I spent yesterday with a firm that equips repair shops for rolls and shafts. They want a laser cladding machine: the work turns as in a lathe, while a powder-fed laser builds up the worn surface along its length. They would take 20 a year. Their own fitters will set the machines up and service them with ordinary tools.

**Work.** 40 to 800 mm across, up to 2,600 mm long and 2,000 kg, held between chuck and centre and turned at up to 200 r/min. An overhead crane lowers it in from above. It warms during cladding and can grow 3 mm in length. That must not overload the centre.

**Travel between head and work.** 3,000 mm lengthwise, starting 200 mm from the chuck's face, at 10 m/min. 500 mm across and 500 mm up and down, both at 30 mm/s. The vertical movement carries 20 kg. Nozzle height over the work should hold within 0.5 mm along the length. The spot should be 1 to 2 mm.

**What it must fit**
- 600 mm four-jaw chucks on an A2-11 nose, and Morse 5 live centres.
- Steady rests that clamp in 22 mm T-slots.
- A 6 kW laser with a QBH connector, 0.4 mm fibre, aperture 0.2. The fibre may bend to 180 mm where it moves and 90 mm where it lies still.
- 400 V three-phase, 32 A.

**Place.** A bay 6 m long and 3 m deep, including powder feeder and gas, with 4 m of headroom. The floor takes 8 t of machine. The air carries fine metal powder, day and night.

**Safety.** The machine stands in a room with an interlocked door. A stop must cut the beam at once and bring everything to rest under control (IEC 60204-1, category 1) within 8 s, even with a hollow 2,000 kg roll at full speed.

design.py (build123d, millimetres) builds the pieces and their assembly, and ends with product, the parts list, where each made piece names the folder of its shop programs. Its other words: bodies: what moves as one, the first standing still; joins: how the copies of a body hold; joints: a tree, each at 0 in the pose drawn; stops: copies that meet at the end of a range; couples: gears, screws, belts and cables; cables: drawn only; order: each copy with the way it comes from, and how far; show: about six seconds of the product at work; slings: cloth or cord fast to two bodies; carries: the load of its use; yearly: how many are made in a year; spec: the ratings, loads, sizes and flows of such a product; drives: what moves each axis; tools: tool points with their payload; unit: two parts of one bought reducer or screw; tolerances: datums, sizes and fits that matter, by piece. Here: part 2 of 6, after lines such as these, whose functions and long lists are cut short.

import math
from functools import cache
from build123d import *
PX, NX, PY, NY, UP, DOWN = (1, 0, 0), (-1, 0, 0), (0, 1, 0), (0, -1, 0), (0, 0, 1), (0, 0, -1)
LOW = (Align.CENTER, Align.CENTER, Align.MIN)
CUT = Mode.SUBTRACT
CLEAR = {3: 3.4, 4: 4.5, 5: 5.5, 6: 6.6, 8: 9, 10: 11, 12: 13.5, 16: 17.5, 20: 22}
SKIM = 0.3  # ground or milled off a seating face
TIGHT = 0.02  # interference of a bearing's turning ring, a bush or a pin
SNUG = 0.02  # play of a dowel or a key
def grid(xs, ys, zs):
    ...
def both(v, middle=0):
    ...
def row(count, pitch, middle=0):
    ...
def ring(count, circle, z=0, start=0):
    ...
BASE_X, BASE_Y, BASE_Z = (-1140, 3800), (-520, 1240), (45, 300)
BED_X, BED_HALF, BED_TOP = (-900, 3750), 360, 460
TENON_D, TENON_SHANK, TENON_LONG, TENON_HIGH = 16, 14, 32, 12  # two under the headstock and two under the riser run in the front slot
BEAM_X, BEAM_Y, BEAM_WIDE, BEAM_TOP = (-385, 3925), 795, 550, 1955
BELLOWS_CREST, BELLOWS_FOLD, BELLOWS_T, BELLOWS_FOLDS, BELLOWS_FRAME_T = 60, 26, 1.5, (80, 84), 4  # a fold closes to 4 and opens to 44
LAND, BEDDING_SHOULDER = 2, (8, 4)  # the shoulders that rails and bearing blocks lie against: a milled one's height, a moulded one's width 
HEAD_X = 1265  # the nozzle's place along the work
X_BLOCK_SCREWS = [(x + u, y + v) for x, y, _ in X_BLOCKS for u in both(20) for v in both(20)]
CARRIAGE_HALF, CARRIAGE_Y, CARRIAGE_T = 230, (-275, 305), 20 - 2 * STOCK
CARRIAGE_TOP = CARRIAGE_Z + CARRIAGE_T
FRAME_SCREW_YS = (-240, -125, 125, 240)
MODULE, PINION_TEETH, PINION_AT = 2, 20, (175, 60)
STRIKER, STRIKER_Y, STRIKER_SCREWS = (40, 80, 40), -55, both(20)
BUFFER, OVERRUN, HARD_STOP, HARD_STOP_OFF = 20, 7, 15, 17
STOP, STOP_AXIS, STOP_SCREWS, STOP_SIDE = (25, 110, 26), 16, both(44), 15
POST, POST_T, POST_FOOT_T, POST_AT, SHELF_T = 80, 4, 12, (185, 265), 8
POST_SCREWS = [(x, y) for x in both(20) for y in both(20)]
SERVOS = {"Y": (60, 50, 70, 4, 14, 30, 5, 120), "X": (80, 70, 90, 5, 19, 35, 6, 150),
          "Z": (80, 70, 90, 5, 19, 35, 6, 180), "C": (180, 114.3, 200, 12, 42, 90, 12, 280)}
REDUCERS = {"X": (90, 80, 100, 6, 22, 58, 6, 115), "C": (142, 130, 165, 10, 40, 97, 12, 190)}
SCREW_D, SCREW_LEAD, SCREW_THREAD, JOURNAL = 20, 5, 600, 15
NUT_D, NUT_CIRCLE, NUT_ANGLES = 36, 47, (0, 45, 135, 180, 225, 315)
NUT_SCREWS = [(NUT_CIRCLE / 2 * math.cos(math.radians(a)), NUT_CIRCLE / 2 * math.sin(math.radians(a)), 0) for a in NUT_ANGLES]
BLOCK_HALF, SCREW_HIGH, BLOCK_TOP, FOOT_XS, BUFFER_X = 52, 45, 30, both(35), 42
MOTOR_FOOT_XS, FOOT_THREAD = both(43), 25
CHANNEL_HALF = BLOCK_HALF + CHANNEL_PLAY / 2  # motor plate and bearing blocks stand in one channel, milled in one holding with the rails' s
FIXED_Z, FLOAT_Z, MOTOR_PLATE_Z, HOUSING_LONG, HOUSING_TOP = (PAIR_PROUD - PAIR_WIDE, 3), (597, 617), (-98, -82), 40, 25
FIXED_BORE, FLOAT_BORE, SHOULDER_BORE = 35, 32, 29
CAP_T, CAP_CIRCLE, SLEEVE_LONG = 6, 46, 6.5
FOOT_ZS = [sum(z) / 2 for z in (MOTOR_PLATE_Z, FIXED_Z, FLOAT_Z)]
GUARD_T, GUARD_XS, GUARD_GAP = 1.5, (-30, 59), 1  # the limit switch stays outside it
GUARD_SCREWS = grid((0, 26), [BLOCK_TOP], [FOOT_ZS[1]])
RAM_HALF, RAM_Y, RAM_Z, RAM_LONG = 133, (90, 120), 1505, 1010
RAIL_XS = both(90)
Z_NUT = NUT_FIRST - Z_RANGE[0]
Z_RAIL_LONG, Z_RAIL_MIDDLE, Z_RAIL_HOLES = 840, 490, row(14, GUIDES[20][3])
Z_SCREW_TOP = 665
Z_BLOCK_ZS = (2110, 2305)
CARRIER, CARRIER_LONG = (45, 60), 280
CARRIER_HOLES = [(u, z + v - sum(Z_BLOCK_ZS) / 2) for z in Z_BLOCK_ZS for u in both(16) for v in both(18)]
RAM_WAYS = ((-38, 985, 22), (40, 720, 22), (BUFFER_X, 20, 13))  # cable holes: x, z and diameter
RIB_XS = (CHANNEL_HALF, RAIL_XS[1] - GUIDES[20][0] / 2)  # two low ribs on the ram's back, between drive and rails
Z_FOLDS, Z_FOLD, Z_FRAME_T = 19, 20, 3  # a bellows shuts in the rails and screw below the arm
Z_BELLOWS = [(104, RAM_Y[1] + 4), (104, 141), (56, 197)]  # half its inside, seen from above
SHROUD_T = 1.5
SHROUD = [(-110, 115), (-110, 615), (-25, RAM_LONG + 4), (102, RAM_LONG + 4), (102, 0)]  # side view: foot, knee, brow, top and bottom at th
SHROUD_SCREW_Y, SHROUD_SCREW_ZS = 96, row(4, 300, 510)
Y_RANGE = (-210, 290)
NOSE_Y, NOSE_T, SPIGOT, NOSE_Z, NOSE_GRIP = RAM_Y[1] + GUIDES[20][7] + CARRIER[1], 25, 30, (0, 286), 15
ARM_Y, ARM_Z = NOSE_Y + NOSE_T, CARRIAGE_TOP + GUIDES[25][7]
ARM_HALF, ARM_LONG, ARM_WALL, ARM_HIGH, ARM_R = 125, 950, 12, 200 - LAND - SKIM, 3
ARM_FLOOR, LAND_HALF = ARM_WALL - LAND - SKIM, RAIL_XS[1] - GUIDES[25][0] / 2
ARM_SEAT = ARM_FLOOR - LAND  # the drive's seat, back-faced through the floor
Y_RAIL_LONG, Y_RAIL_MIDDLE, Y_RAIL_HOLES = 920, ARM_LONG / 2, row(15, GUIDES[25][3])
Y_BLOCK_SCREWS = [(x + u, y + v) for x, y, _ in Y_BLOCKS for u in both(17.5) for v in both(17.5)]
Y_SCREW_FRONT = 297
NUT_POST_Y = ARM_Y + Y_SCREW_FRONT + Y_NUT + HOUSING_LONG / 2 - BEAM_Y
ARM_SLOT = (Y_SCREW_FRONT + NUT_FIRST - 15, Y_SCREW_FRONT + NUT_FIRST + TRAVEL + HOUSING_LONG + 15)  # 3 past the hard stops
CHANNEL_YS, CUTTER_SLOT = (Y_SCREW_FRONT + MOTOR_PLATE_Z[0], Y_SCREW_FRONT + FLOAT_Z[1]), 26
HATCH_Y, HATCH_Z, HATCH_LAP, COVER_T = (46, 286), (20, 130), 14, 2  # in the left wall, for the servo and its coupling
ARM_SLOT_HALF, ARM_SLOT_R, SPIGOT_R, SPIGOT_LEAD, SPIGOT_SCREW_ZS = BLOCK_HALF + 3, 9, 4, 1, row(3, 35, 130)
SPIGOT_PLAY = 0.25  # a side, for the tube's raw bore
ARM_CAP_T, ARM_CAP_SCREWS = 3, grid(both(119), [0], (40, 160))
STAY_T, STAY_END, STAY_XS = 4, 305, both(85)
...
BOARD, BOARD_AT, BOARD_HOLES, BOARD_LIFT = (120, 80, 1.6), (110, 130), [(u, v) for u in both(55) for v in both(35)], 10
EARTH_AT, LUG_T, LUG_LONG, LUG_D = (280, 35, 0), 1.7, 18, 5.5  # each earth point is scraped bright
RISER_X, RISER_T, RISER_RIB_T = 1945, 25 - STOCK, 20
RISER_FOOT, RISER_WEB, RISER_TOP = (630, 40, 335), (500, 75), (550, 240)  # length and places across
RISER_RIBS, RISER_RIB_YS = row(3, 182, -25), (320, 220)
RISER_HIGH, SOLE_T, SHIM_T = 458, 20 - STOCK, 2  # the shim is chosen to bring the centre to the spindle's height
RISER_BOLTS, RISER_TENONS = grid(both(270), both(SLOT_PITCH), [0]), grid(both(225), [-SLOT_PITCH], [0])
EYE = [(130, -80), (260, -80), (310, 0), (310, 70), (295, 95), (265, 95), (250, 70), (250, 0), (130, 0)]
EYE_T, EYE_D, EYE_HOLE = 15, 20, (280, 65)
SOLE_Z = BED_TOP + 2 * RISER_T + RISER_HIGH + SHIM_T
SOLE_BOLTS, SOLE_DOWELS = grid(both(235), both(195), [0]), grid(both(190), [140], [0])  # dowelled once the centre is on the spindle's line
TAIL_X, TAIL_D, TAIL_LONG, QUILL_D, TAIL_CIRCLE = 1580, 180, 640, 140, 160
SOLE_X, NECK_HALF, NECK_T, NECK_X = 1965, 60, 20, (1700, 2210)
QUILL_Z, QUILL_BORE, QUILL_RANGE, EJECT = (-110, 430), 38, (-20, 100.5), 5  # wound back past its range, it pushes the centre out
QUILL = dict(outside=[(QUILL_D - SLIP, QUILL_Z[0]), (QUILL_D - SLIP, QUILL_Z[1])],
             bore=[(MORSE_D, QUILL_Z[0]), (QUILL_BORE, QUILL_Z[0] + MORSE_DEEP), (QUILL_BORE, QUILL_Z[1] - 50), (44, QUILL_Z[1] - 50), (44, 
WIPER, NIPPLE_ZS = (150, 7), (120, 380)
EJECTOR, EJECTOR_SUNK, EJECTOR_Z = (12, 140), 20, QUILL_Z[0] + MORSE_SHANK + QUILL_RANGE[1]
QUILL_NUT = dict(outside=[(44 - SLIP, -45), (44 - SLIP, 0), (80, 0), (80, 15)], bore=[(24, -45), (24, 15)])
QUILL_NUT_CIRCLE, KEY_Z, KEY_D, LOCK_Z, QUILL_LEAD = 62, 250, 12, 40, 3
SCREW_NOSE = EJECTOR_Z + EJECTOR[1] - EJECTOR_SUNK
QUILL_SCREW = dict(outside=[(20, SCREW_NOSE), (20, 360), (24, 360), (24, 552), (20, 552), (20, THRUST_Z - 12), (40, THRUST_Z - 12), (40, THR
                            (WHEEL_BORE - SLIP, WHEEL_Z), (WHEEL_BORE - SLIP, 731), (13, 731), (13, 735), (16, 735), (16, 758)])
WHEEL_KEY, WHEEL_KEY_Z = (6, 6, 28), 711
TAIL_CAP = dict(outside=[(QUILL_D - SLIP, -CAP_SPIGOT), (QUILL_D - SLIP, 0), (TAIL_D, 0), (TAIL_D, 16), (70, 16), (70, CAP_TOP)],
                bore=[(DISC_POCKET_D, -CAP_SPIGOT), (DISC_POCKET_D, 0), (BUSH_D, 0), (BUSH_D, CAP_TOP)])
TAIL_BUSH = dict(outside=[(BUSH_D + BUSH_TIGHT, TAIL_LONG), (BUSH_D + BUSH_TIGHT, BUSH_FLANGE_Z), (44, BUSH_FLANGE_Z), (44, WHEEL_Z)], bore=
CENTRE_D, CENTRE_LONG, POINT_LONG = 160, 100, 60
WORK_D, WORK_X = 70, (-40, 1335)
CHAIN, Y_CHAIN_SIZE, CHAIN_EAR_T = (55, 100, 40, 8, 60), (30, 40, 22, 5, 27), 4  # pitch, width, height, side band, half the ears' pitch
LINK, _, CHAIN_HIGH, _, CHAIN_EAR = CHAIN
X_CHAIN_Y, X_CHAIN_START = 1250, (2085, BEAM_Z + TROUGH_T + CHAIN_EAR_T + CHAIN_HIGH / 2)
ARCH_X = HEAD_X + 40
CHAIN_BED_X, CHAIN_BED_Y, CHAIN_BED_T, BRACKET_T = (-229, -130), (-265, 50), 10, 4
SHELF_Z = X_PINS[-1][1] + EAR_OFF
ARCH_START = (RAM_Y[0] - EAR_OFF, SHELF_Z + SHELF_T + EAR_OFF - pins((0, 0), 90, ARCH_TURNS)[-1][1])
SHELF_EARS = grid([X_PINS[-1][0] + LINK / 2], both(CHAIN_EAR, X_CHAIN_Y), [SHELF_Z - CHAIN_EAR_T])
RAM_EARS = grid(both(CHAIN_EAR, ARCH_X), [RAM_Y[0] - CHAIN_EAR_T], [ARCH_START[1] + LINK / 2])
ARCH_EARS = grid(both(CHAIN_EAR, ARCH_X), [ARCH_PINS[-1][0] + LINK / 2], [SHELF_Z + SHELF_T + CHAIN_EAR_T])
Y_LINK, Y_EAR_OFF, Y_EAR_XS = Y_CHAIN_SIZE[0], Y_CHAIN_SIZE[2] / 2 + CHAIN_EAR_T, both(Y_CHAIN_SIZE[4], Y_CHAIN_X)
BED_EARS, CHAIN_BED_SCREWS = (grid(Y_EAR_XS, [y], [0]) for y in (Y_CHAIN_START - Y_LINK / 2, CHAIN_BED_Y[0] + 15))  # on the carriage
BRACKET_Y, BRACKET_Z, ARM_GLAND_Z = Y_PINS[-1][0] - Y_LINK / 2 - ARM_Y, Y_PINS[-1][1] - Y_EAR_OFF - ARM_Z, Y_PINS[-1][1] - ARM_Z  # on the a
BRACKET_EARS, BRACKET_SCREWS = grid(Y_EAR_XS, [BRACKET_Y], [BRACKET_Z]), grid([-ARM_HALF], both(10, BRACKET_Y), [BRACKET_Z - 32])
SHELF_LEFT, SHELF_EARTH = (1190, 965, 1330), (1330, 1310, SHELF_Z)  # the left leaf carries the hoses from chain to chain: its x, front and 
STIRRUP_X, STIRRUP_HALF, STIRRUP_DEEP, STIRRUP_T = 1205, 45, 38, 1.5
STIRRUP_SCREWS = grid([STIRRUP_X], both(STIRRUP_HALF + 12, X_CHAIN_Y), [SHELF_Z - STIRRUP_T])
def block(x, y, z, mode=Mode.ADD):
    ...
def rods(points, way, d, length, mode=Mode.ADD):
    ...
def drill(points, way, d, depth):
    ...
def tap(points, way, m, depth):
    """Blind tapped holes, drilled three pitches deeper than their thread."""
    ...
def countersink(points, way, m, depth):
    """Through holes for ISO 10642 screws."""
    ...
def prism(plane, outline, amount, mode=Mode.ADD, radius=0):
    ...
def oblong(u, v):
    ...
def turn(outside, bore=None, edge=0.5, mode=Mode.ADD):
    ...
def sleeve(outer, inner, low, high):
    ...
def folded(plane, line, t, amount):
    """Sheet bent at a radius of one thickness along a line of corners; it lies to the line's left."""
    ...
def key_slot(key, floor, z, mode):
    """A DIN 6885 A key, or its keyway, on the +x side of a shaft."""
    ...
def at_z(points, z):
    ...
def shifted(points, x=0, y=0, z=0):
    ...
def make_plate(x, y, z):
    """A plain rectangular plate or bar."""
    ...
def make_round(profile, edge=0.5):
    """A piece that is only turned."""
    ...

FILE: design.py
# ==== Carriage

def make_carriage():
    with BuildPart() as plate:
        prism(Plane.XY, oblong(both(CARRIAGE_HALF), CARRIAGE_Y), CARRIAGE_T, radius=3)
        drill([(*PINION_AT, 0)], UP, REDUCERS["X"][1], CARRIAGE_T)  # the pilot takes the pinion's force; the mesh is set by the rack's screws
        drill(shifted(ring(4, REDUCERS["X"][2], 0, 45), *PINION_AT), UP, CLEAR[6], CARRIAGE_T)
        drill(at_z(Y_BLOCK_SCREWS, 0), UP, CLEAR[6], CARRIAGE_T)
        drill(at_z(X_BLOCK_SCREWS, 0) + shifted(at_z(POST_SCREWS, 0), *POST_AT), UP, CLEAR[8], CARRIAGE_T)
        drill(grid(FOOT_XS, [NUT_POST_Y], [0]) + grid([0], [STRIKER_Y + y for y in STRIKER_SCREWS], [0]), UP, CLEAR[8], CARRIAGE_T)
        drill(BED_EARS + CHAIN_BED_SCREWS, UP, 5, CARRIAGE_T)
        for side in (1, -1):
            tap(grid([side * CARRIAGE_HALF], FRAME_SCREW_YS, [CARRIAGE_T / 2]), (-side, 0, 0), 5, 10)
    return plate.part


def make_bellows_frame():
    half, gap, low = BEAM_WIDE / 2, BELLOWS_CREST - BELLOWS_FOLD - BELLOWS_T, 2
    top = CARRIAGE_TOP - BEAM_TOP
    with BuildPart() as plate:
        prism(Plane.YZ, [(-half, low), (30 - half, low), (30 - half, gap), (half - 30, gap), (half - 30, low), (half, low), (half, top), (-half, top)], BELLOWS_FRAME_T)
        countersink(grid([BELLOWS_FRAME_T], FRAME_SCREW_YS, [top - CARRIAGE_T / 2]), NX, 5, BELLOWS_FRAME_T)
    return plate.part


def make_striker():
    with BuildPart() as striker:
        block(both(STRIKER[0] / 2), both(STRIKER[1] / 2), (-STRIKER[2], 0))
        tap(grid([0], STRIKER_SCREWS, [0]), DOWN, 8, 14)
    return striker.part


def make_stop_block():
    with BuildPart() as stop:
        block((-STOP[0], 0), both(STOP[1] / 2), (0, STOP[2]))
        drill(grid([-STOP[0] / 2], STOP_SCREWS, [0]), UP, CLEAR[8], STOP[2])
        drill(grid([0], (STOP_SIDE, STOP_SIDE + HARD_STOP_OFF), [STOP_AXIS]), NX, 6, STOP[0])
    return stop.part


def make_nut_post():
    with BuildPart() as post:
        Box(2 * BLOCK_HALF - 4, HOUSING_LONG, ARM_Z + ARM_SEAT - CARRIAGE_TOP, align=LOW)
        with Locations(*[(x, 0) for x in FOOT_XS]):
            Hole(CLEAR[8] / 2)
    return post.part


def make_post_foot():
    with BuildPart() as foot:
        Box(POST, POST, POST_FOOT_T, align=LOW)
        drill(at_z(POST_SCREWS, 0), UP, 8, POST_FOOT_T)
    return foot.part


def make_chain_post():
    with BuildPart() as post:
        with BuildSketch():
            RectangleRounded(POST, POST, 2 * POST_T)
            RectangleRounded(POST - 2 * POST_T, POST - 2 * POST_T, POST_T, mode=CUT)
        extrude(amount=SHELF_Z - CARRIAGE_TOP - POST_FOOT_T)
    return post.part


POST_X, POST_Y = HEAD_X + POST_AT[0], BEAM_Y + POST_AT[1]


def make_chain_shelf():
    """The X chain ends under it; the arch ends on it, and rolls back over it as the arm goes to the rear."""
    half, lane = POST / 2 + 6, X_CHAIN_Y - POST_Y
    (far, near), rear = both(CHAIN_EAR + 10, ARCH_X - POST_X), ARCH_EARS[0][1] - POST_Y + 2 * LINK + Y_RANGE[1] / 2 + 25
    left, front, back = SHELF_LEFT[0] - POST_X, SHELF_LEFT[1] - POST_Y, SHELF_LEFT[2] - POST_Y
    with BuildPart() as shelf:
        prism(Plane.XY, [(-half, -half), (half, -half), (half, lane + 80), (near, rear), (far, rear), (far, back), (left, back), (left, front), (near - 35, front)], SHELF_T, radius=5)
        drill(at_z(shifted([*SHELF_EARS, *ARCH_EARS, *STIRRUP_SCREWS, SHELF_EARTH], -POST_X, -POST_Y), 0), UP, 5, SHELF_T)
        drill([(0, 0, 0)], UP, 11, SHELF_T)  # vents the post
    return shelf.part


def make_hose_stirrup():
    """Holds the fibre, hoses and cables under the shelf, clear of the arm."""
    (front, rear), tip = both(STIRRUP_HALF), STIRRUP_HALF + 20
    with BuildPart() as stirrup:
        folded(Plane.YZ.offset(-10), [(tip, 0), (rear, 0), (rear, -STIRRUP_DEEP), (front, -STIRRUP_DEEP), (front, 0), (-tip, 0)], STIRRUP_T, 20)
        drill(shifted(STIRRUP_SCREWS, -STIRRUP_X, -X_CHAIN_Y, -SHELF_Z), UP, CLEAR[5], STIRRUP_T)
    return stirrup.part


def make_chain_bed():
    """The Y chain lies on it, above the heads of the X blocks' screws."""
    with BuildPart() as bed:
        prism(Plane.XY, oblong(CHAIN_BED_X, CHAIN_BED_Y), CHAIN_BED_T, radius=3)
        drill([(u, v, 0) for u, v in X_BLOCK_SCREWS if u < 0 and v < 0], UP, WASHERS[8][1] + 2, CHAIN_BED_T)
        drill(BED_EARS + CHAIN_BED_SCREWS, UP, CLEAR[5], CHAIN_BED_T)
    return bed.part


# ==== Ball screw drive

def drive_block(z, top):
    """A block that stands on the screw's mounting face, with two tapped holes in its foot."""
    block(both(BLOCK_HALF), (-SCREW_HIGH, top), z)
    tap(grid(FOOT_XS, [-SCREW_HIGH], [sum(z) / 2]), PY, 8, FOOT_THREAD)


def drive_bore(d, z):
    """A seat with a lead-in at its upper mouth."""
    turn([(d, z[0]), (d, z[1] - 0.5), (d + 1, z[1])], edge=0, mode=CUT)


def end_stop_holes(z):
    drill([(BUFFER_X, 0, z[0])], UP, 6, z[1] - z[0])
    drill([(-BUFFER_X, 0, z[0])], UP, 12, z[1] - z[0])  # M12 x 1


def make_fixed_block():
    with BuildPart() as fixed:
        drive_block(FIXED_Z, BLOCK_TOP)
        turn([(FIXED_BORE + 1, FIXED_Z[0]), (FIXED_BORE, FIXED_Z[0] + 0.5), (FIXED_BORE, 0), (SHOULDER_BORE, 0), (SHOULDER_BORE, FIXED_Z[1])], edge=0, mode=CUT)
        tap(ring(4, CAP_CIRCLE, FIXED_Z[0], 45), UP, 4, 12)
        end_stop_holes(FIXED_Z)
        tap(GUARD_SCREWS, NY, 4, 7)
    return fixed.part


def make_floating_block():
    z = (0, FLOAT_Z[1] - FLOAT_Z[0])
    with BuildPart() as floating:
        drive_block(z, BLOCK_TOP)
        drive_bore(FLOAT_BORE + TIGHT, z)
        end_stop_holes(z)
        drill([(BUFFER_X, HARD_STOP_OFF, 0)], UP, 6, z[1])  # at the fixed end the ball nut's screw heads are the hard stop
    return floating.part


def motor_plate(axis):
    flange, pilot, circle, m = SERVOS[axis][:4]
    z = (0, MOTOR_PLATE_Z[1] - MOTOR_PLATE_Z[0])
    with BuildPart() as plate:
        block(both(BLOCK_HALF), (-SCREW_HIGH, flange / 2 + 2), z)
        turn([(pilot + 1, 0), (pilot, 0.5), (pilot, z[1])], edge=0, mode=CUT)
        drill(ring(4, circle, 0, 45), UP, m, z[1])
        tap(grid(MOTOR_FOOT_XS, [-SCREW_HIGH], [z[1] / 2]), PY, 8, FOOT_THREAD)
    return plate.part


DRIVE_FEET = [(x, z) for z, xs in zip(FOOT_ZS, (MOTOR_FOOT_XS, FOOT_XS, FOOT_XS)) for x in xs]


def make_y_motor_plate():
    return motor_plate("Y")


def make_z_motor_plate():
    return motor_plate("Z")


def make_coupling_guard():
    foot, start, end = 8 - SCREW_HIGH, MOTOR_PLATE_Z[1] + GUARD_GAP, FIXED_Z[0] - GUARD_GAP
    with BuildPart() as guard:
        folded(Plane.XY.offset(start), [(GUARD_XS[0], foot), *[(x, BLOCK_TOP) for x in GUARD_XS], (GUARD_XS[1], foot)], GUARD_T, end - start)
        block((GUARD_SCREWS[0][0] - 10, GUARD_SCREWS[1][0] + 10), (BLOCK_TOP, BLOCK_TOP + GUARD_T), (end, FIXED_Z[1]))
        drill(GUARD_SCREWS, PY, CLEAR[4], GUARD_T)
    return guard.part


def make_nut_housing():
    with BuildPart() as housing:
        drive_block((0, HOUSING_LONG), HOUSING_TOP)
        turn([(NUT_D + 1, 0), (NUT_D, 0.5), (NUT_D, HOUSING_LONG)], edge=0, mode=CUT)
        tap(NUT_SCREWS, UP, 6, 13)
    return housing.part


BEARING_CAP = sleeve(56, SHOULDER_BORE, 0, CAP_T)
BEARING_SLEEVE = sleeve(21, JOURNAL + 0.1, 0, SLEEVE_LONG)


def make_bearing_cap():
    with BuildPart() as cap:
        turn(**BEARING_CAP)
        drill(ring(4, CAP_CIRCLE, 0, 45), UP, CLEAR[4], CAP_T)
    return cap.part


def make_bearing_sleeve():
    return make_round(BEARING_SLEEVE)


# ==== Arm

Y_RAIL_SCREWS = grid(RAIL_XS, [Y_RAIL_MIDDLE + y for y in Y_RAIL_HOLES], [0])
Y_FEET = [(x, Y_SCREW_FRONT + z, -LAND) for x, z in DRIVE_FEET]
COVERED_FEET = Y_FEET[:4]
STAY_SCREWS = grid(STAY_XS, [STAY_END - 14], [ARM_HIGH])
ARM_BOX_SCREWS = grid([ARM_BOX_AT[0]], both(ARM_BOX[1] / 2 + 8, ARM_BOX_AT[1]), [ARM_HIGH])
HATCH_SCREWS = grid([-ARM_HALF], (HATCH_Y[0] - HATCH_LAP / 2, HATCH_Y[1] + HATCH_LAP / 2), both(40, sum(HATCH_Z) / 2))
ARM_GLANDS = grid([-ARM_HALF], ARM_GLAND_YS, [ARM_GLAND_Z])


def make_arm_tube():
    with BuildPart() as arm:
        prism(Plane.XZ, oblong(both(ARM_HALF), (-LAND - SKIM, ARM_HIGH)), -ARM_LONG, radius=ARM_R)
        block(both(ARM_HALF - ARM_WALL), (0, ARM_LONG), (ARM_FLOOR, ARM_HIGH - ARM_WALL), CUT)
        block(both(ARM_HALF), (0, ARM_LONG), (-LAND - SKIM, -LAND), CUT)
        for side in (1, -1):
            block((side * LAND_HALF, side * ARM_HALF), (0, ARM_LONG), (-LAND, 0), CUT)  # the rails' seats
        prism(Plane.XY.offset(-LAND), oblong(both(ARM_SLOT_HALF), ARM_SLOT), ARM_WALL, CUT, ARM_SLOT_R)
        for z, wide in ((-LAND, CUTTER_SLOT), (ARM_SEAT, 2 * CHANNEL_HALF)):  # the way for the cutter's neck, and the drive's channel
            with BuildSketch(Plane.XY.offset(z)):
                with Locations((0, sum(CHANNEL_YS) / 2)):
                    SlotCenterToCenter(CHANNEL_YS[1] - CHANNEL_YS[0], wide, rotation=90)
            extrude(amount=ARM_FLOOR - z, mode=CUT)
        prism(Plane.YZ.offset(-ARM_HALF), oblong(HATCH_Y, HATCH_Z), ARM_WALL, CUT, ARM_SLOT_R)
        for points, m in ((HATCH_SCREWS, 4), (BRACKET_SCREWS, 5), (ARM_GLANDS, 20)):  # the glands: M20 x 1.5
            drill(points, PX, m, ARM_WALL)
        drill(Y_RAIL_SCREWS, UP, 6, ARM_FLOOR)
        drill(Y_FEET, UP, CLEAR[8], LAND + ARM_SEAT)
        drill(STAY_SCREWS, DOWN, 8, ARM_WALL)
        drill(ARM_BOX_SCREWS, DOWN, 4, ARM_WALL)
        drill([(*ARM_BOX_AT, ARM_HIGH)], DOWN, 25, ARM_WALL)
        for side in (1, -1):
            countersink(grid([side * ARM_HALF], [SPIGOT / 2], SPIGOT_SCREW_ZS), (-side, 0, 0), 8, ARM_WALL)
        tap(shifted(ARM_CAP_SCREWS, y=ARM_LONG), NY, 5, 12)
    return arm.part


def make_arm_cap():
    with BuildPart() as cap:
        prism(Plane.XZ, oblong(both(ARM_HALF), (0, ARM_HIGH)), -ARM_CAP_T, radius=ARM_R)
        drill(ARM_CAP_SCREWS, PY, CLEAR[5], ARM_CAP_T)
    return cap.part


def make_hatch_cover():
    y, z = ((low - HATCH_LAP, high + HATCH_LAP) for low, high in (HATCH_Y, HATCH_Z))
    with BuildPart() as cover:
        prism(Plane.YZ.offset(-ARM_HALF), oblong(y, z), -COVER_T, radius=6)
        drill(HATCH_SCREWS, NX, CLEAR[4], COVER_T)
    return cover.part


def make_slot_cover():
    """Shuts the arm's floor under the coupling."""
    with BuildPart() as cover:
        prism(Plane.XY.offset(-LAND), oblong(both(ARM_SLOT_HALF), (CHANNEL_YS[0] - CUTTER_SLOT, Y_SCREW_FRONT + FIXED_Z[1])), -COVER_T, radius=6)
        drill(COVERED_FEET, DOWN, CLEAR[8], COVER_T)
    return cover.part


def make_chain_bracket():
    """Takes the Y chain's moving end."""
    with BuildPart() as bracket:
        folded(Plane.XZ.offset(-BRACKET_Y - 20), [(-ARM_HALF, BRACKET_Z - 44), (-ARM_HALF, BRACKET_Z), (Y_EAR_XS[0] - 10, BRACKET_Z)], BRACKET_T, 40)
        drill(BRACKET_SCREWS, NX, CLEAR[5], BRACKET_T)
        drill(BRACKET_EARS, DOWN, CLEAR[5], BRACKET_T)
    return bracket.part


CARRIER_SCREWS = [(x + u, NOSE_GRIP - NOSE_T, sum(Z_BLOCK_ZS) / 2 + v - ARM_Z) for x in RAIL_XS for u, v in CARRIER_HOLES]
Z_NUT_SCREWS = grid(FOOT_XS, [NOSE_GRIP - NOSE_T], [RAM_Z + Z_SCREW_TOP - Z_NUT - HOUSING_LONG / 2 - ARM_Z])
NOSE_STAY_SCREWS, Z_FRAME_SCREWS = grid(both(40), [-NOSE_T / 2], [NOSE_Z[1]]), grid(both(60), [-9], [NOSE_Z[0]])
SPIGOT_X, SPIGOT_Z = both(ARM_HALF - ARM_WALL - SPIGOT_PLAY), (ARM_FLOOR + SPIGOT_PLAY, ARM_HIGH - ARM_WALL - SPIGOT_PLAY)


def make_arm_nose():
    with BuildPart() as nose:
        block(both(ARM_HALF), (-NOSE_T, 0), NOSE_Z)
        prism(Plane.XZ, oblong(SPIGOT_X, SPIGOT_Z), -SPIGOT, radius=SPIGOT_R)
        chamfer(nose.faces().sort_by(Axis.Y)[-1].edges(), SPIGOT_LEAD)
        for points, m, head in ((CARRIER_SCREWS, 5, 9.5), (Z_NUT_SCREWS, 8, 14.5)):
            drill(points, NY, CLEAR[m], NOSE_GRIP)
            drill(points, PY, head, NOSE_T + SPIGOT)
        for x in SPIGOT_X:
            tap(grid([x], [SPIGOT / 2], SPIGOT_SCREW_ZS), NX if x > 0 else PX, 8, 16)
        tap(NOSE_STAY_SCREWS, DOWN, 8, 19)
        tap(Z_FRAME_SCREWS, UP, 4, 11)
    return nose.part


def make_nose_stay():
    with BuildPart() as stay:
        folded(Plane.YZ.offset(5 - ARM_HALF), [(-NOSE_T, NOSE_Z[1]), (15, NOSE_Z[1]), (STAY_END - 45, ARM_HIGH), (STAY_END, ARM_HIGH)], STAY_T, 2 * ARM_HALF - 10)
        drill(STAY_SCREWS + NOSE_STAY_SCREWS, UP, CLEAR[8], STAY_T)
    return stay.part


def make_block_carrier():
    with BuildPart() as carrier:
        block(both(CARRIER[0] / 2), (0, CARRIER[1]), both(CARRIER_LONG / 2))
        drill([(u, 0, v) for u, v in CARRIER_HOLES], PY, CLEAR[6], CARRIER[1])
    return carrier.part


# ==== Ram and shroud

Z_RAIL_SCREWS = grid(RAIL_XS, [RAM_Y[1]], [Z_RAIL_MIDDLE + z for z in Z_RAIL_HOLES])
Z_FEET = [(x, RAM_Y[0], Z_SCREW_TOP - z) for x, z in DRIVE_FEET]
SPLITTER_SCREWS = grid(both(26, SPLITTER_AT[0]), [RAM_Y[0]], [SPLITTER_AT[1]])
Z_FOOT_SCREWS = grid(both(90), [sum(RAM_Y) / 2], [0])


def make_ram():
    thick = RAM_Y[1] - RAM_Y[0]
    with BuildPart() as ram:
        block(both(RAM_HALF), RAM_Y, (0, RAM_LONG))
        for side in (1, -1):
            block([side * x for x in RIB_XS], (RAM_Y[1], RAM_Y[1] + LAND), (0, RAM_LONG))
        tap(Z_RAIL_SCREWS, NY, 5, 13)
        drill(Z_FEET + shifted(HEAD_SCREWS, z=TIP_Z - RAM_Z), PY, CLEAR[8], thick)
        drill(shifted(HEAD_DOWELS, z=TIP_Z - RAM_Z), PY, 8 - TIGHT, thick)
        for x, z, d in RAM_WAYS:
            drill([(x, RAM_Y[0], z)], PY, d, thick)
        tap(Z_FOOT_SCREWS, UP, 4, 11)
        tap(shifted(RAM_EARS, -HEAD_X, CHAIN_EAR_T, -RAM_Z), PY, 5, 10)
        tap(SPLITTER_SCREWS, PY, 4, 10)
        for side in (1, -1):
            tap(grid([side * RAM_HALF], [SHROUD_SCREW_Y], SHROUD_SCREW_ZS), (-side, 0, 0), 4, 11)
    return ram.part


def z_fold(out):
    """A line round the Z rails and screw, out beyond the bellows' inside."""
    (x, y), (_, knee), (back_x, back_y) = Z_BELLOWS
    mitre = out * math.tan(math.radians(22.5))
    half = [(x + out, y), (x + out, knee + mitre), (back_x + mitre, back_y + out)]
    return half + [(-u, v) for u, v in half[::-1]]


def make_bellows_foot():
    """Shuts the Z bellows from below."""
    edge = z_fold(Z_FOLD)
    with BuildPart() as foot:
        prism(Plane.XY, [(edge[0][0], RAM_Y[0]), *edge[1:-1], (edge[-1][0], RAM_Y[0])], -Z_FRAME_T)
        drill(Z_FOOT_SCREWS, DOWN, CLEAR[4], Z_FRAME_T)
    return foot.part


def make_bellows_yoke():
    """Under the arm's nose; the floating block passes through it."""
    (x, y), back = z_fold(Z_FOLD)[0], ARM_Y - 1  # clear of the arm's tube
    with BuildPart() as yoke:
        prism(Plane.XY, [(x, y), (x, back), (-x, back), (-x, y), *z_fold(0)[::-1]], -Z_FRAME_T)
        drill(at_z(shifted(Z_FRAME_SCREWS, y=ARM_Y), 0), DOWN, CLEAR[4], Z_FRAME_T)
    return yoke.part


def make_shroud_side():
    with BuildPart() as side:
        prism(Plane.YZ, SHROUD, SHROUD_T)
        drill(grid([0], [SHROUD_SCREW_Y], SHROUD_SCREW_ZS), PX, CLEAR[4], SHROUD_T)
    return side.part


def make_shroud_front():
    with BuildPart() as front:
        folded(Plane.YZ.offset(-RAM_HALF), SHROUD[3::-1], SHROUD_T, 2 * RAM_HALF)
        block(both(CHAIN_EAR + 14, ARCH_X - HEAD_X), (ARCH_START[0] - 26, SHROUD[3][0]), (RAM_LONG, RAM_LONG + 10), CUT)
    return front.part


# ==== Cladding head

LINE_HOLES = ring(3, LINE_CIRCLE, 0, 90) + ring(3, LINE_CIRCLE, 0, 30)[:2]
LENS_SPACER_RING = sleeve(LENS_BORE - 0.1, APERTURE, 0, LENS_SPACER)
CENTRING_WAYS = [Vector(p) for p in ring(4, 2, 0, 45)]


def make_nozzle_tip():
    with BuildPart() as tip:
        turn(**TIP)
        block(both(TIP_FLATS / 2), both(TIP_FLATS), (0, TIP["outside"][-1][1]), Mode.INTERSECT)
    return tip.part


def make_nozzle_jacket():
    return make_round(JACKET)


def make_nozzle_core():
    """Three powder channels open into the mixing chamber, and two ports into the water groove."""
    with BuildPart() as core:
        turn(**CORE)
        drill(POWDER_PORTS, DOWN, 4.2, CORE_TOP - 56)
        drill(WATER_PORTS, DOWN, 4.2, CORE_TOP - 79)
        drill(POWDER_PORTS + WATER_PORTS, DOWN, 5, 7)
    return core.part


def make_beam_tube():
    return make_round(BEAM_TUBE)


def make_nozzle_collar():
    with BuildPart() as collar:
        turn(**COLLAR)
        drill(ring(4, HEAD_CIRCLE, COLLAR_Z[0], 45), UP, CLEAR[6], COLLAR_Z[1] - COLLAR_Z[0])  # with play for the centring
        drill(at_z(LINE_HOLES, COLLAR_Z[0]), UP, 7, COLLAR_RIM - COLLAR_Z[0])
        for way in CENTRING_WAYS:
            drill([way * (HEAD_WAIST / 2) + Vector(0, 0, CENTRING_Z)], way, 5, COLLAR_D / 2)
    return collar.part


def make_drawer_housing():
    """Open to the front for the drawer; the shield gas comes in under the glass."""
    half, top = DRAWER_HALF + DRAWER_PLAY[0], HEAD_STEP_Z - DRAWER_Z[0]
    with BuildPart() as housing:
        turn(**DRAWER_HOUSING)
        with BuildSketch(Plane.XY.offset(DRAWER_Z[0])):
            with Locations((0, -HEAD_D / 2)):
                SlotCenterToCenter(HEAD_D, 2 * half, rotation=90)
        extrude(amount=top, mode=CUT)
        tap(ring(4, HEAD_CIRCLE, COLLAR_Z[1], 45), UP, 5, 10)
        drill(DRAWER_HOUSING_SCREWS, UP, CLEAR[4], DRAWER_Z[1] - COLLAR_Z[1])
        drill(DRAWER_HOUSING_SCREWS, DOWN, 7.5, 10)
        drill([GAS_PORT], -GAS_WAY, 4.2, HEAD_WAIST / 2)
        drill([GAS_PORT], -GAS_WAY, 5, 7)
        drill([(0, 0, DRAWER_SCREW_Z)], NX, 4, HEAD_D)
    return housing.part


GRIP_HOLE, GRIP_D = (0, DRAWER_FRONT + 13, DRAWER_Z[0]), 15


def make_glass_drawer():
    """The glass lies on a ledge, under a seal that is pressed in after it."""
    high = DRAWER_Z[1] - DRAWER_Z[0] - DRAWER_PLAY[1]
    with BuildPart() as drawer:
        with BuildSketch(Plane.XY.offset(DRAWER_Z[0])):
            with Locations((0, (DRAWER_FRONT + DRAWER_HALF) / 2)):
                SlotOverall(DRAWER_HALF - DRAWER_FRONT, 2 * DRAWER_HALF, rotation=90)
        extrude(amount=high)
        disc(APERTURE, DRAWER_Z, CUT)
        drive_bore(LENS_BORE, (GLASS_Z, DRAWER_Z[0] + high))
        drill([GRIP_HOLE], UP, GRIP_D, high)
    return drawer.part


def make_lens_barrel():
    with BuildPart() as barrel:
        turn(**BARREL)
        tap(at_z(DRAWER_HOUSING_SCREWS, DRAWER_Z[1]), UP, 4, 11)
        tap(ring(4, HEAD_CIRCLE, HEAD_BLOCK_Z[0], 45), DOWN, 5, 12)
    return barrel.part


def make_lens_spacer():
    return make_round(LENS_SPACER_RING, 0.3)


def make_head_block():
    with BuildPart() as head:
        prism(Plane.XY.offset(HEAD_BLOCK_Z[0]), oblong(both(HEAD_BLOCK_HALF), (-HEAD_BLOCK_HALF, RAM_Y[0])), HEAD_BLOCK_Z[1] - HEAD_BLOCK_Z[0])
        drive_bore(LENS_BORE, HEAD_BLOCK_Z)
        drill(ring(4, HEAD_CIRCLE, HEAD_BLOCK_Z[0], 45), UP, CLEAR[10], HEAD_BLOCK_Z[1] - HEAD_BLOCK_Z[0])  # wide for their depth
        tap(HEAD_SCREWS, NY, 8, 18)
        drill(HEAD_DOWELS, NY, 8 + SNUG, 15)
        for y, z in WATER_WAYS:
            drill([(-HEAD_BLOCK_HALF, y, z)], PX, 6.8, 2 * HEAD_BLOCK_HALF)
            for side in (1, -1):
                drill([(side * HEAD_BLOCK_HALF, y, z)], (-side, 0, 0), 8, 9)
    return head.part


def make_fibre_adapter():
    with BuildPart() as adapter:
        turn(**ADAPTER)
        drill(ring(4, HEAD_CIRCLE, HEAD_BLOCK_Z[1], 45), UP, CLEAR[5], 10)
    return adapter.part


# ==== Headstock

def make_spindle():
    with BuildPart() as spindle:
        turn(**SPINDLE, edge=1)
        drill(ring(4, NOSE_CIRCLE, 0, 45), DOWN, 20, -SPINDLE_FLANGE_Z)
        key_slot(PULLEY_KEY, PULLEY_KEY_FLOOR, PULLEY_KEY_Z, CUT)
    return spindle.part

def make_cartridge():
    with BuildPart() as cartridge:
        turn(**CARTRIDGE, edge=1)
        drill(ring(8, CARTRIDGE_CIRCLE, CARTRIDGE_Z[1], 22.5), DOWN, CLEAR[12], CARTRIDGE_FLANGE)
        tap(ring(4, NOSE_CIRCLE, CARTRIDGE_Z[1], CHUCK_TURN + 45), DOWN, 6, 14)  # reached through the spindle flange's holes
        tap(ring(6, REAR_CAP_CIRCLE, CARTRIDGE_Z[0]), UP, 8, 13)
    return cartridge.part


def make_front_cap():
    with BuildPart() as cap:
        turn(**FRONT_CAP)
        countersink(ring(4, NOSE_CIRCLE, 18), DOWN, 6, 18)
    return cap.part


def make_rear_cap():
    with BuildPart() as cap:
        turn(**REAR_CAP)
        drill(ring(6, REAR_CAP_CIRCLE), DOWN, CLEAR[8], 40)
    return cap.part


def make_steady_ring():
    with BuildPart() as steady:
        turn(**STEADY, edge=1)
        drill(STEADY_SCREWS, DOWN, CLEAR[10], STEADY_T)
    return steady.part


def stand_wall(bore):
    """An end wall of the spindle box; its origin is on the spindle's line, and x runs outward."""
    block((0, STAND_T), both(STAND_HALF), (STAND_Z - SPINDLE_Z, STAND_TOP - SPINDLE_Z))
    drill([(0, 0, 0)], PX, bore, STAND_T)
    drill([(STAND_T, 0, 0)], NX, SPOT_FACE, SKIM)


def make_front_wall():
    with BuildPart() as wall:
        stand_wall(CARTRIDGE_D)
        drill([(0, u, v) for u, v, _ in ring(8, CARTRIDGE_CIRCLE, 0, 22.5)], PX, 12, STAND_T)
    return wall.part


def make_rear_wall():
    with BuildPart() as wall:
        stand_wall(REAR_BORE)
        drill([(0, u, v) for u, v, _ in STEADY_SCREWS], PX, 10, STAND_T)
        prism(Plane.YZ, oblong(both(110), both(118, -BELT_SPAN)), STAND_T, CUT, 10)
    return wall.part


def make_stand_side():
    half = (STAND_X[1] - STAND_X[0]) / 2 - STAND_T
    with BuildPart() as side:
        block(both(half), (0, STAND_SIDE_T), (0, STAND_TOP - STAND_Z))
        prism(Plane.XZ, oblong(both(150), (120, 380)), -STAND_SIDE_T, CUT, 40)
    return side.part


def make_stand_foot():
    with BuildPart() as foot:
        block(STAND_FOOT_X, both(BED_HALF), (0, STAND_FOOT_T))
        drill(STAND_BOLTS, UP, CLEAR[20], STAND_FOOT_T)
        drill(STAND_TENONS, UP, TENON_D - TIGHT, TENON_SHANK + 2)
    return foot.part


def make_stand_lid():
    return make_plate((LID_INSET, STAND_X[1] - STAND_X[0] + 10), both(BED_HALF), (0, STAND_LID_T))


def make_tension_pad():
    thick, wide, long = TENSION_PAD
    with BuildPart() as pad:
        block((0, thick), both(wide / 2), both(long / 2))
        drill(grid([0], [0], TENSION_ZS), PX, 12, thick)
    return pad.part


def make_jack_bar():
    with BuildPart() as bar:
        block((-JACK_BAR, 0), both(TENSION_PLATE[0] / 2), (0, JACK_BAR))
        drill(grid([-JACK_BAR / 2], JACK_YS, [0]), UP, 10, JACK_BAR)
    return bar.part


def make_tension_plate():
    with BuildPart() as plate:
        prism(Plane.XY, oblong(both(TENSION_PLATE[0] / 2), both(TENSION_PLATE[1] / 2)), TENSION_PLATE[2], radius=10)
        drill([(0, 0, 0)], UP, REDUCERS["C"][1], TENSION_PLATE[2])
        drill(ring(4, REDUCERS["C"][2], 0, 45), UP, CLEAR[10], TENSION_PLATE[2])
        with BuildSketch():
            with Locations(*TENSION_SCREWS):
                SlotCenterToCenter(TENSION_SLOT, 15, rotation=90)
        extrude(amount=TENSION_PLATE[2], mode=CUT)
    return plate.part


# ==== Headstock housing; y and z are the machine's, less the deck's height

KNEE, ROOF = HOUSE_KNEE - BASE_Z[1], HOUSE_TOP - BASE_Z[1]
HOUSE_OUTLINE = [(-HOUSE_HALF, 0), (HOUSE_HALF, 0), (HOUSE_HALF, KNEE), (HOUSE_ROOF, ROOF), (-HOUSE_ROOF, ROOF), (-HOUSE_HALF, KNEE)]
SLOPE = Vector(0, HOUSE_HALF - HOUSE_ROOF, ROOF - KNEE).normalized()
PANEL_PLANE = Plane(Vector(PANEL_X - HOUSE_MIDDLE, -HOUSE_HALF, KNEE) + SLOPE * PANEL_V, PX, (0, -SLOPE.Z, SLOPE.Y))


def make_right_wall():
    gap = 4
    steps = [(BED_HALF + gap, BASE_Z[1]), (BED_HALF + gap, STAND_Z + gap), (STAND_HALF + gap, STAND_Z + gap), (STAND_HALF + gap, STAND_TOP - gap),
             (BED_HALF + gap, STAND_TOP - gap), (BED_HALF + gap, STAND_TOP + STAND_LID_T + gap)]
    with BuildPart() as wall:
        prism(Plane.YZ, HOUSE_OUTLINE, HOUSE_WALL_T)
        prism(Plane.YZ, [(y, z - BASE_Z[1]) for y, z in steps] + [(-y, z - BASE_Z[1]) for y, z in steps[::-1]], HOUSE_WALL_T, CUT)
    return wall.part


def make_left_wall():
    with BuildPart() as wall:
        prism(Plane.YZ, HOUSE_OUTLINE, HOUSE_WALL_T)
        prism(Plane.YZ, oblong(both(DOOR_HALF - 30), (DOOR_Z[0] + 30 - BASE_Z[1], DOOR_Z[1] - 30 - BASE_Z[1])), HOUSE_WALL_T, CUT, 15)
        drill(shifted(DOOR_SCREWS, z=-BASE_Z[1]), PX, 5, HOUSE_WALL_T)
        drill(shifted(DOOR_PINS, z=-BASE_Z[1]), PX, CLEAR[6], HOUSE_WALL_T)
    return wall.part


def house_skin(side):
    """The front (-1) or rear (1) skin: foot lip, upright, slope and roof lip."""
    line = [(side * y, z) for y, z in ((HOUSE_HALF - HOUSE_LIP, 0), (HOUSE_HALF, 0), (HOUSE_HALF, KNEE), (HOUSE_ROOF, ROOF), (HOUSE_ROOF - HOUSE_LIP, ROOF))]
    folded(Plane.YZ.offset(-HOUSE_LONG / 2), line[::side], HOUSE_T, HOUSE_LONG)
    drill([p for p in HOUSE_SCREWS if p[1] * side > 0], UP, CLEAR[8], HOUSE_T)


def make_front_skin():
    with BuildPart() as skin:
        house_skin(-1)
        prism(PANEL_PLANE, oblong(both(PANEL[0] / 2 - 14), both(PANEL[1] / 2 - 14)), -HOUSE_T, CUT, 15)
    return skin.part


def make_rear_skin():
    with BuildPart() as skin:
        house_skin(1)
        for (x, z), d in zip((*GLANDS, MAINS_GLAND, ISOLATOR_AT), [m + 0.5 for m in GLAND_THREADS] + [PANEL_HOLE]):
            drill([(x - HOUSE_MIDDLE, HOUSE_HALF, z - BASE_Z[1])], NY, d, HOUSE_T)
        x, z = FAN_PLACE[0] - HOUSE_MIDDLE, FAN_PLACE[1] - BASE_Z[1]
        drill(shifted(grid(FAN_HOLES, [HOUSE_HALF], FAN_HOLES), x, 0, z), NY, CLEAR[4], HOUSE_T)
        with BuildSketch(Plane.XZ.offset(-HOUSE_HALF)):
            with Locations(*[(x, v) for v in row(8, 12, z)]):  # air inlet
                SlotOverall(88, 7)
        extrude(amount=HOUSE_T, mode=CUT)
    return skin.part


def make_roof():
    with BuildPart() as roof:
        block(both(HOUSE_LONG / 2), both(HOUSE_ROOF - HOUSE_LIP), (0, HOUSE_T))
        drill([(TOWER_AT[0] - HOUSE_MIDDLE, TOWER_AT[1], 0)], UP, PANEL_HOLE, HOUSE_T)
    return roof.part


def make_panel_plate():
    with BuildPart() as plate:
        prism(Plane.XY, oblong(both(PANEL[0] / 2), both(PANEL[1] / 2)), PANEL_T, radius=30)
        prism(Plane.XY, oblong(both(SCREEN[0] / 2 - 19, SCREEN_U), both(SCREEN[1] / 2 - 19, SCREEN_V)), PANEL_T, CUT)
        drill(at_z(SCREEN_SCREWS, 0), UP, 4, PANEL_T)
        drill(at_z([*BUTTONS, STOP_BUTTON, LIT_BUTTON], 0), UP, PANEL_HOLE, PANEL_T)
    return plate.part


def unit_screws(name):
    (_, high, _), places = UNITS[name]
    return [(u, v + side * (high / 2 + 7), 0) for u, v in places for side in (-1, 1)]


UNIT_SCREWS = [p for name in UNITS for p in unit_screws(name)]
BOARD_POSTS = shifted(at_z(BOARD_HOLES, 0), *BOARD_AT)
BULKHEAD_WAY = ((345, 420), (280, 400))


def make_bulkhead():
    """Carries the electrics; x runs to the front and y up."""
    inner, knee, top = HOUSE_HALF - HOUSE_T, HOUSE_KNEE - BULKHEAD_Z, HOUSE_TOP - HOUSE_T - BULKHEAD_Z
    half = [(inner, 0), (inner, knee - 0.5), (inner - (top - 12 - knee) * SLOPE.Y / SLOPE.Z - 0.1, top - 12), (HOUSE_ROOF - 14, top)]
    with BuildPart() as plate:
        prism(Plane.XY, half + [(-u, v) for u, v in half[::-1]], -HOUSE_WALL_T)
        drill(UNIT_SCREWS, DOWN, 4, HOUSE_WALL_T)
        drill(BOARD_POSTS, DOWN, 3, HOUSE_WALL_T)
        drill([EARTH_AT], DOWN, 5, HOUSE_WALL_T)
        prism(Plane.XY, oblong(*BULKHEAD_WAY), -HOUSE_WALL_T, CUT, 20)  # cable way to the panel
    return plate.part


HANDLE_SCREWS = [(x, y, z + v) for x, y, z in HANDLES for v in both(HANDLE_PITCH / 2)]


def make_door():
    high, slot = DOOR_Z[1] - DOOR_Z[0], DOOR_PIN[0] + 1
    with BuildPart() as door:
        prism(Plane.YZ, oblong(both(DOOR_HALF), (0, high)), HOUSE_T, radius=10)
        drill(shifted(DOOR_SCREWS + HANDLE_SCREWS, z=-DOOR_Z[0]), PX, CLEAR[5], HOUSE_T)
        drill(shifted(DOOR_PINS, z=-DOOR_Z[0] - DOOR_LIFT), PX, 15, HOUSE_T)  # keyholes
        with BuildSketch(Plane.YZ):
            with Locations(*[(y, z - DOOR_Z[0] - DOOR_LIFT / 2) for _, y, z in DOOR_PINS]):
                SlotCenterToCenter(DOOR_LIFT, slot, rotation=90)
            with Locations(*[(y, z) for y in row(3, 150) for z in row(6, 16, high - 150)]):  # air outlet
                SlotOverall(120, 7)
        extrude(amount=HOUSE_T, mode=CUT)
    return door.part


def make_relay_board():
    with BuildPart() as board:
        Box(*BOARD, align=LOW)
        with Locations(*BOARD_HOLES):
            Hole(1.6)
    return board.part


# ==== Riser and tailstock

def make_riser_foot():
    """Only the front one takes tenons."""
    with BuildPart() as foot:
        block(both(RISER_FOOT[0] / 2), [-y for y in RISER_FOOT[1:]], (0, RISER_T))
        drill([p for p in RISER_BOLTS if p[1] < 0], UP, CLEAR[20], RISER_T)
        drill(RISER_TENONS, UP, TENON_D - TIGHT, TENON_SHANK + 2)
    return foot.part


def make_riser_web():
    return make_plate(both(RISER_WEB[0] / 2), (0, RISER_RIB_T), (0, RISER_HIGH))


def make_riser_rib():
    root = RISER_WEB[1] + RISER_RIB_T
    with BuildPart() as rib:
        prism(Plane.YZ.offset(-RISER_RIB_T / 2), [(0, 0), (RISER_RIB_YS[0] - root, 0), (RISER_RIB_YS[1] - root, RISER_HIGH), (0, RISER_HIGH)], RISER_RIB_T)
    return rib.part


def make_lifting_eye():
    """Lies against the riser's middle rib and stands up beside the sole; its hole takes a shackle."""
    with BuildPart() as eye:
        prism(Plane.YZ.offset(-EYE_T / 2), EYE, EYE_T, radius=8)
        drill([(-EYE_T / 2, *EYE_HOLE)], PX, EYE_D, EYE_T)
    return eye.part


def tail_plate(t, bolt, dowel):
    with BuildPart() as plate:
        prism(Plane.XY, oblong(both(RISER_TOP[0] / 2), both(RISER_TOP[1])), t, radius=5)
        drill(SOLE_BOLTS, UP, bolt, t)
        drill(SOLE_DOWELS, UP, dowel, t)
    return plate.part


def make_riser_top():
    return tail_plate(RISER_T, 16, 12 - TIGHT)


def make_sole_shim():
    return tail_plate(SHIM_T, CLEAR[16], CLEAR[16])


def make_tail_sole():
    return tail_plate(SOLE_T, CLEAR[16], 12 + SNUG)


NECK_HIGH = SPINDLE_Z - SOLE_Z - SOLE_T  # from the sole to the spindle's line


def make_tail_saddle():
    with BuildPart() as saddle:
        block((0, NECK_T), both(NECK_HALF), (0, NECK_HIGH - math.sqrt((TAIL_D / 2) ** 2 - (NECK_HALF - 4) ** 2)))
        drill([(0, 0, NECK_HIGH)], PX, TAIL_D, NECK_T)
    return saddle.part


def make_tail_cheek():
    return make_plate((NECK_T, NECK_X[1] - NECK_X[0] - NECK_T), (0, 8), (0, NECK_HIGH - math.sqrt((TAIL_D / 2) ** 2 - (NECK_HALF - 8) ** 2)))


TAIL_BARREL = dict(outside=[(TAIL_D, 0), (TAIL_D, TAIL_LONG)], bore=[(WIPER[0], 0), WIPER, (QUILL_D, WIPER[1]), (QUILL_D, TAIL_LONG)])
NIPPLES = grid([TAIL_D / 2], [0], NIPPLE_ZS)


def make_tail_barrel():
    with BuildPart() as barrel:
        turn(**TAIL_BARREL, edge=2)
        tap(ring(6, TAIL_CIRCLE, TAIL_LONG), DOWN, 8, 17)
        drill([(TAIL_D / 2, 0, KEY_Z)], NX, 16, 24)
        drill([(TAIL_D / 2, 0, LOCK_Z)], NX, 12, 24)
        drill(NIPPLES, NX, 6, 8)
        drill(NIPPLES, NX, 5, 24)
    return barrel.part


KEYWAY_WIDE, KEYWAY_DEEP, KEYWAY_ROOT = KEY_D + 0.1, 7, 0.5
KEYWAY_ZS = (KEY_Z - QUILL_RANGE[1] - EJECT, KEY_Z - QUILL_RANGE[0])


def make_quill():
    with BuildPart() as quill:
        turn(**QUILL, edge=1)
        tap(ring(4, QUILL_NUT_CIRCLE, QUILL_Z[1], 45), DOWN, 8, 13)
        with BuildSketch(Plane.YZ.offset(QUILL_D / 2)):  # its ends stop the quill on the key screw
            with Locations((0, sum(KEYWAY_ZS) / 2)):
                SlotCenterToCenter(KEYWAY_ZS[1] - KEYWAY_ZS[0], KEYWAY_WIDE, rotation=90)
        extrude(amount=-KEYWAY_DEEP, mode=CUT)
        floor = [face for face in quill.faces().filter_by(Axis.X) if abs(face.center().X - QUILL_D / 2 + KEYWAY_DEEP) < 0.01][0]
        nut_d, nut_z = QUILL["bore"][-2]
        corner = [edge for edge in quill.edges().filter_by(GeomType.CIRCLE) if abs(edge.radius - nut_d / 2) + abs(edge.arc_center.Z - nut_z) < 0.01]
        fillet([*floor.edges(), *corner], KEYWAY_ROOT)  # no sharp root for the quench
    return quill.part


def make_quill_nut():
    with BuildPart() as nut:
        turn(**QUILL_NUT)
        drill(ring(4, QUILL_NUT_CIRCLE, 0, 45), UP, CLEAR[8], 15)
    return nut.part


WHEEL_KEY_FLOOR = 7.5


def make_quill_screw():
    with BuildPart() as screw:
        turn(**QUILL_SCREW)
        key_slot(WHEEL_KEY, WHEEL_KEY_FLOOR, WHEEL_KEY_Z, CUT)
        drill([(0, 0, SCREW_NOSE)], UP, EJECTOR[0] - TIGHT, EJECTOR_SUNK)
    return screw.part


def make_tail_cap():
    with BuildPart() as cap:
        turn(**TAIL_CAP)
        drill(ring(6, TAIL_CIRCLE), UP, CLEAR[8], 16)
    return cap.part


def make_tail_bush():
    return make_round(TAIL_BUSH)


WORK = dict(outside=[(WORK_D, WORK_X[0]), (WORK_D, WORK_X[1])])


def make_workpiece():
    point = TAIL_X + QUILL_Z[0] - CENTRE_LONG - POINT_LONG
    with BuildPart() as work:
        turn(**WORK, edge=2)
        turn([(0.01, point), (2 * (WORK_X[1] - point) * math.tan(math.radians(30)), WORK_X[1])], edge=0, mode=CUT)
    return work.part


# ==== Standard fasteners: the origin lies under the head, the shank points to -z

CAP_HEADS = {3: (5.5, 2.5), 4: (7, 3), 5: (8.5, 4), 6: (10, 5), 8: (13, 6), 10: (16, 8), 12: (18, 10), 16: (24, 14), 20: (30, 17)}  # head, key
BUTTON_HEADS = {3: (5.7, 1.65, 2), 4: (7.6, 2.2, 2.5), 5: (9.5, 2.75, 3), 6: (10.5, 3.3, 4), 8: (14, 4.4, 5)}  # head, its height, key
HEX_HEADS = {5: (8, 3.5, 4.7), 6: (10, 4, 5.2), 10: (16, 6.4, 8.4), 12: (18, 7.5, 10.8), 16: (24, 10, 14.8), 20: (30, 12.5, 18), 24: (36, 15, 21.5)}  # flats, a bolt's head, a nut
WASHERS = {8: (8.4, 16, 1.6), 12: (13, 24, 2.5), 16: (17, 30, 3), 20: (21, 37, 3)}


def hexagon(z, flats, amount, mode=Mode.ADD):
    with BuildSketch(Plane.XY.offset(z)) as sketch:
        RegularPolygon(flats / 2, 6, major_radius=False)
    extrude(sketch.sketch, amount, mode=mode)


def disc(d, z, mode=Mode.ADD):
    rods([(0, 0, min(z))], UP, d, abs(z[1] - z[0]), mode)


def make_cap_screw(m, length):
    with BuildPart() as screw:
        disc(m, (-length, 0))
        disc(CAP_HEADS[m][0], (0, m))
        hexagon(m, CAP_HEADS[m][1], -0.55 * m, CUT)
    return screw.part


def make_button_screw(m, length):
    head, high, key = BUTTON_HEADS[m]
    with BuildPart() as screw:
        turn([(m, -length), (m, 0), (head, 0), (head, 0.15 * high), (0.9 * head, 0.4 * high), (0.55 * head, high)], edge=0)
        hexagon(high, key, -0.6 * high, CUT)
    return screw.part


def make_flat_screw(m, length):
    with BuildPart() as screw:
        turn([(m, -length), (m, -0.62 * m), (2.24 * m, 0)], edge=0)
        hexagon(0, CAP_HEADS[m][1] * 0.8, -0.4 * m, CUT)
    return screw.part


def make_hex_bolt(m, length):
    with BuildPart() as bolt:
        disc(m, (-length, 0))
        hexagon(0, *HEX_HEADS[m][:2])
    return bolt.part


def make_set_screw(m, length):
    with BuildPart() as screw:
        turn([(0.8 * m, -length), (m, 0.1 * m - length), (m, 0)], edge=0)
        hexagon(0, m / 2, -0.4 * m, CUT)
    return screw.part


def make_dowel(d, length):
    """It stands on z = 0."""
    return make_round(dict(outside=[(d, 0), (d, length)]), 0.1 * d)


def make_shoulder_screw():
    """ISO 7379 8 x 10, M6; its shoulder stands on z = 0."""
    d, long = DOOR_PIN
    with BuildPart() as screw:
        turn([(6, -11), (6, 0), (d, 0), (d, long), (13, long), (13, long + 5.5)])
        hexagon(long + 5.5, 4, -3.3, CUT)
    return screw.part


THUMB_SCREW_LONG = 20


def make_thumb_screw():
    return make_round(dict(outside=[(4, -THUMB_SCREW_LONG), (4, 0), (8, 0), (8, 6), (16, 6), (16, 9.5)]), 0.4)


GREASE_NIPPLE_D = 6  # thread, major diameter
GREASE_NIPPLE_DEEP = 5.5  # length of the thread
GREASE_NIPPLE_AF = 7  # hexagon, across flats
GREASE_NIPPLE_BODY = 3  # height of the hexagon
GREASE_NIPPLE_ANGLE = 0  # the head's lean from the thread's axis
GREASE_NIPPLE_Z = 3  # height at which the head's axis leaves the thread's
GREASE_NIPPLE_OUT = 0  # along the head's axis to its foot
GREASE_NIPPLE_HEAD = 6.5  # diameter of the head's bead, which the coupler grips
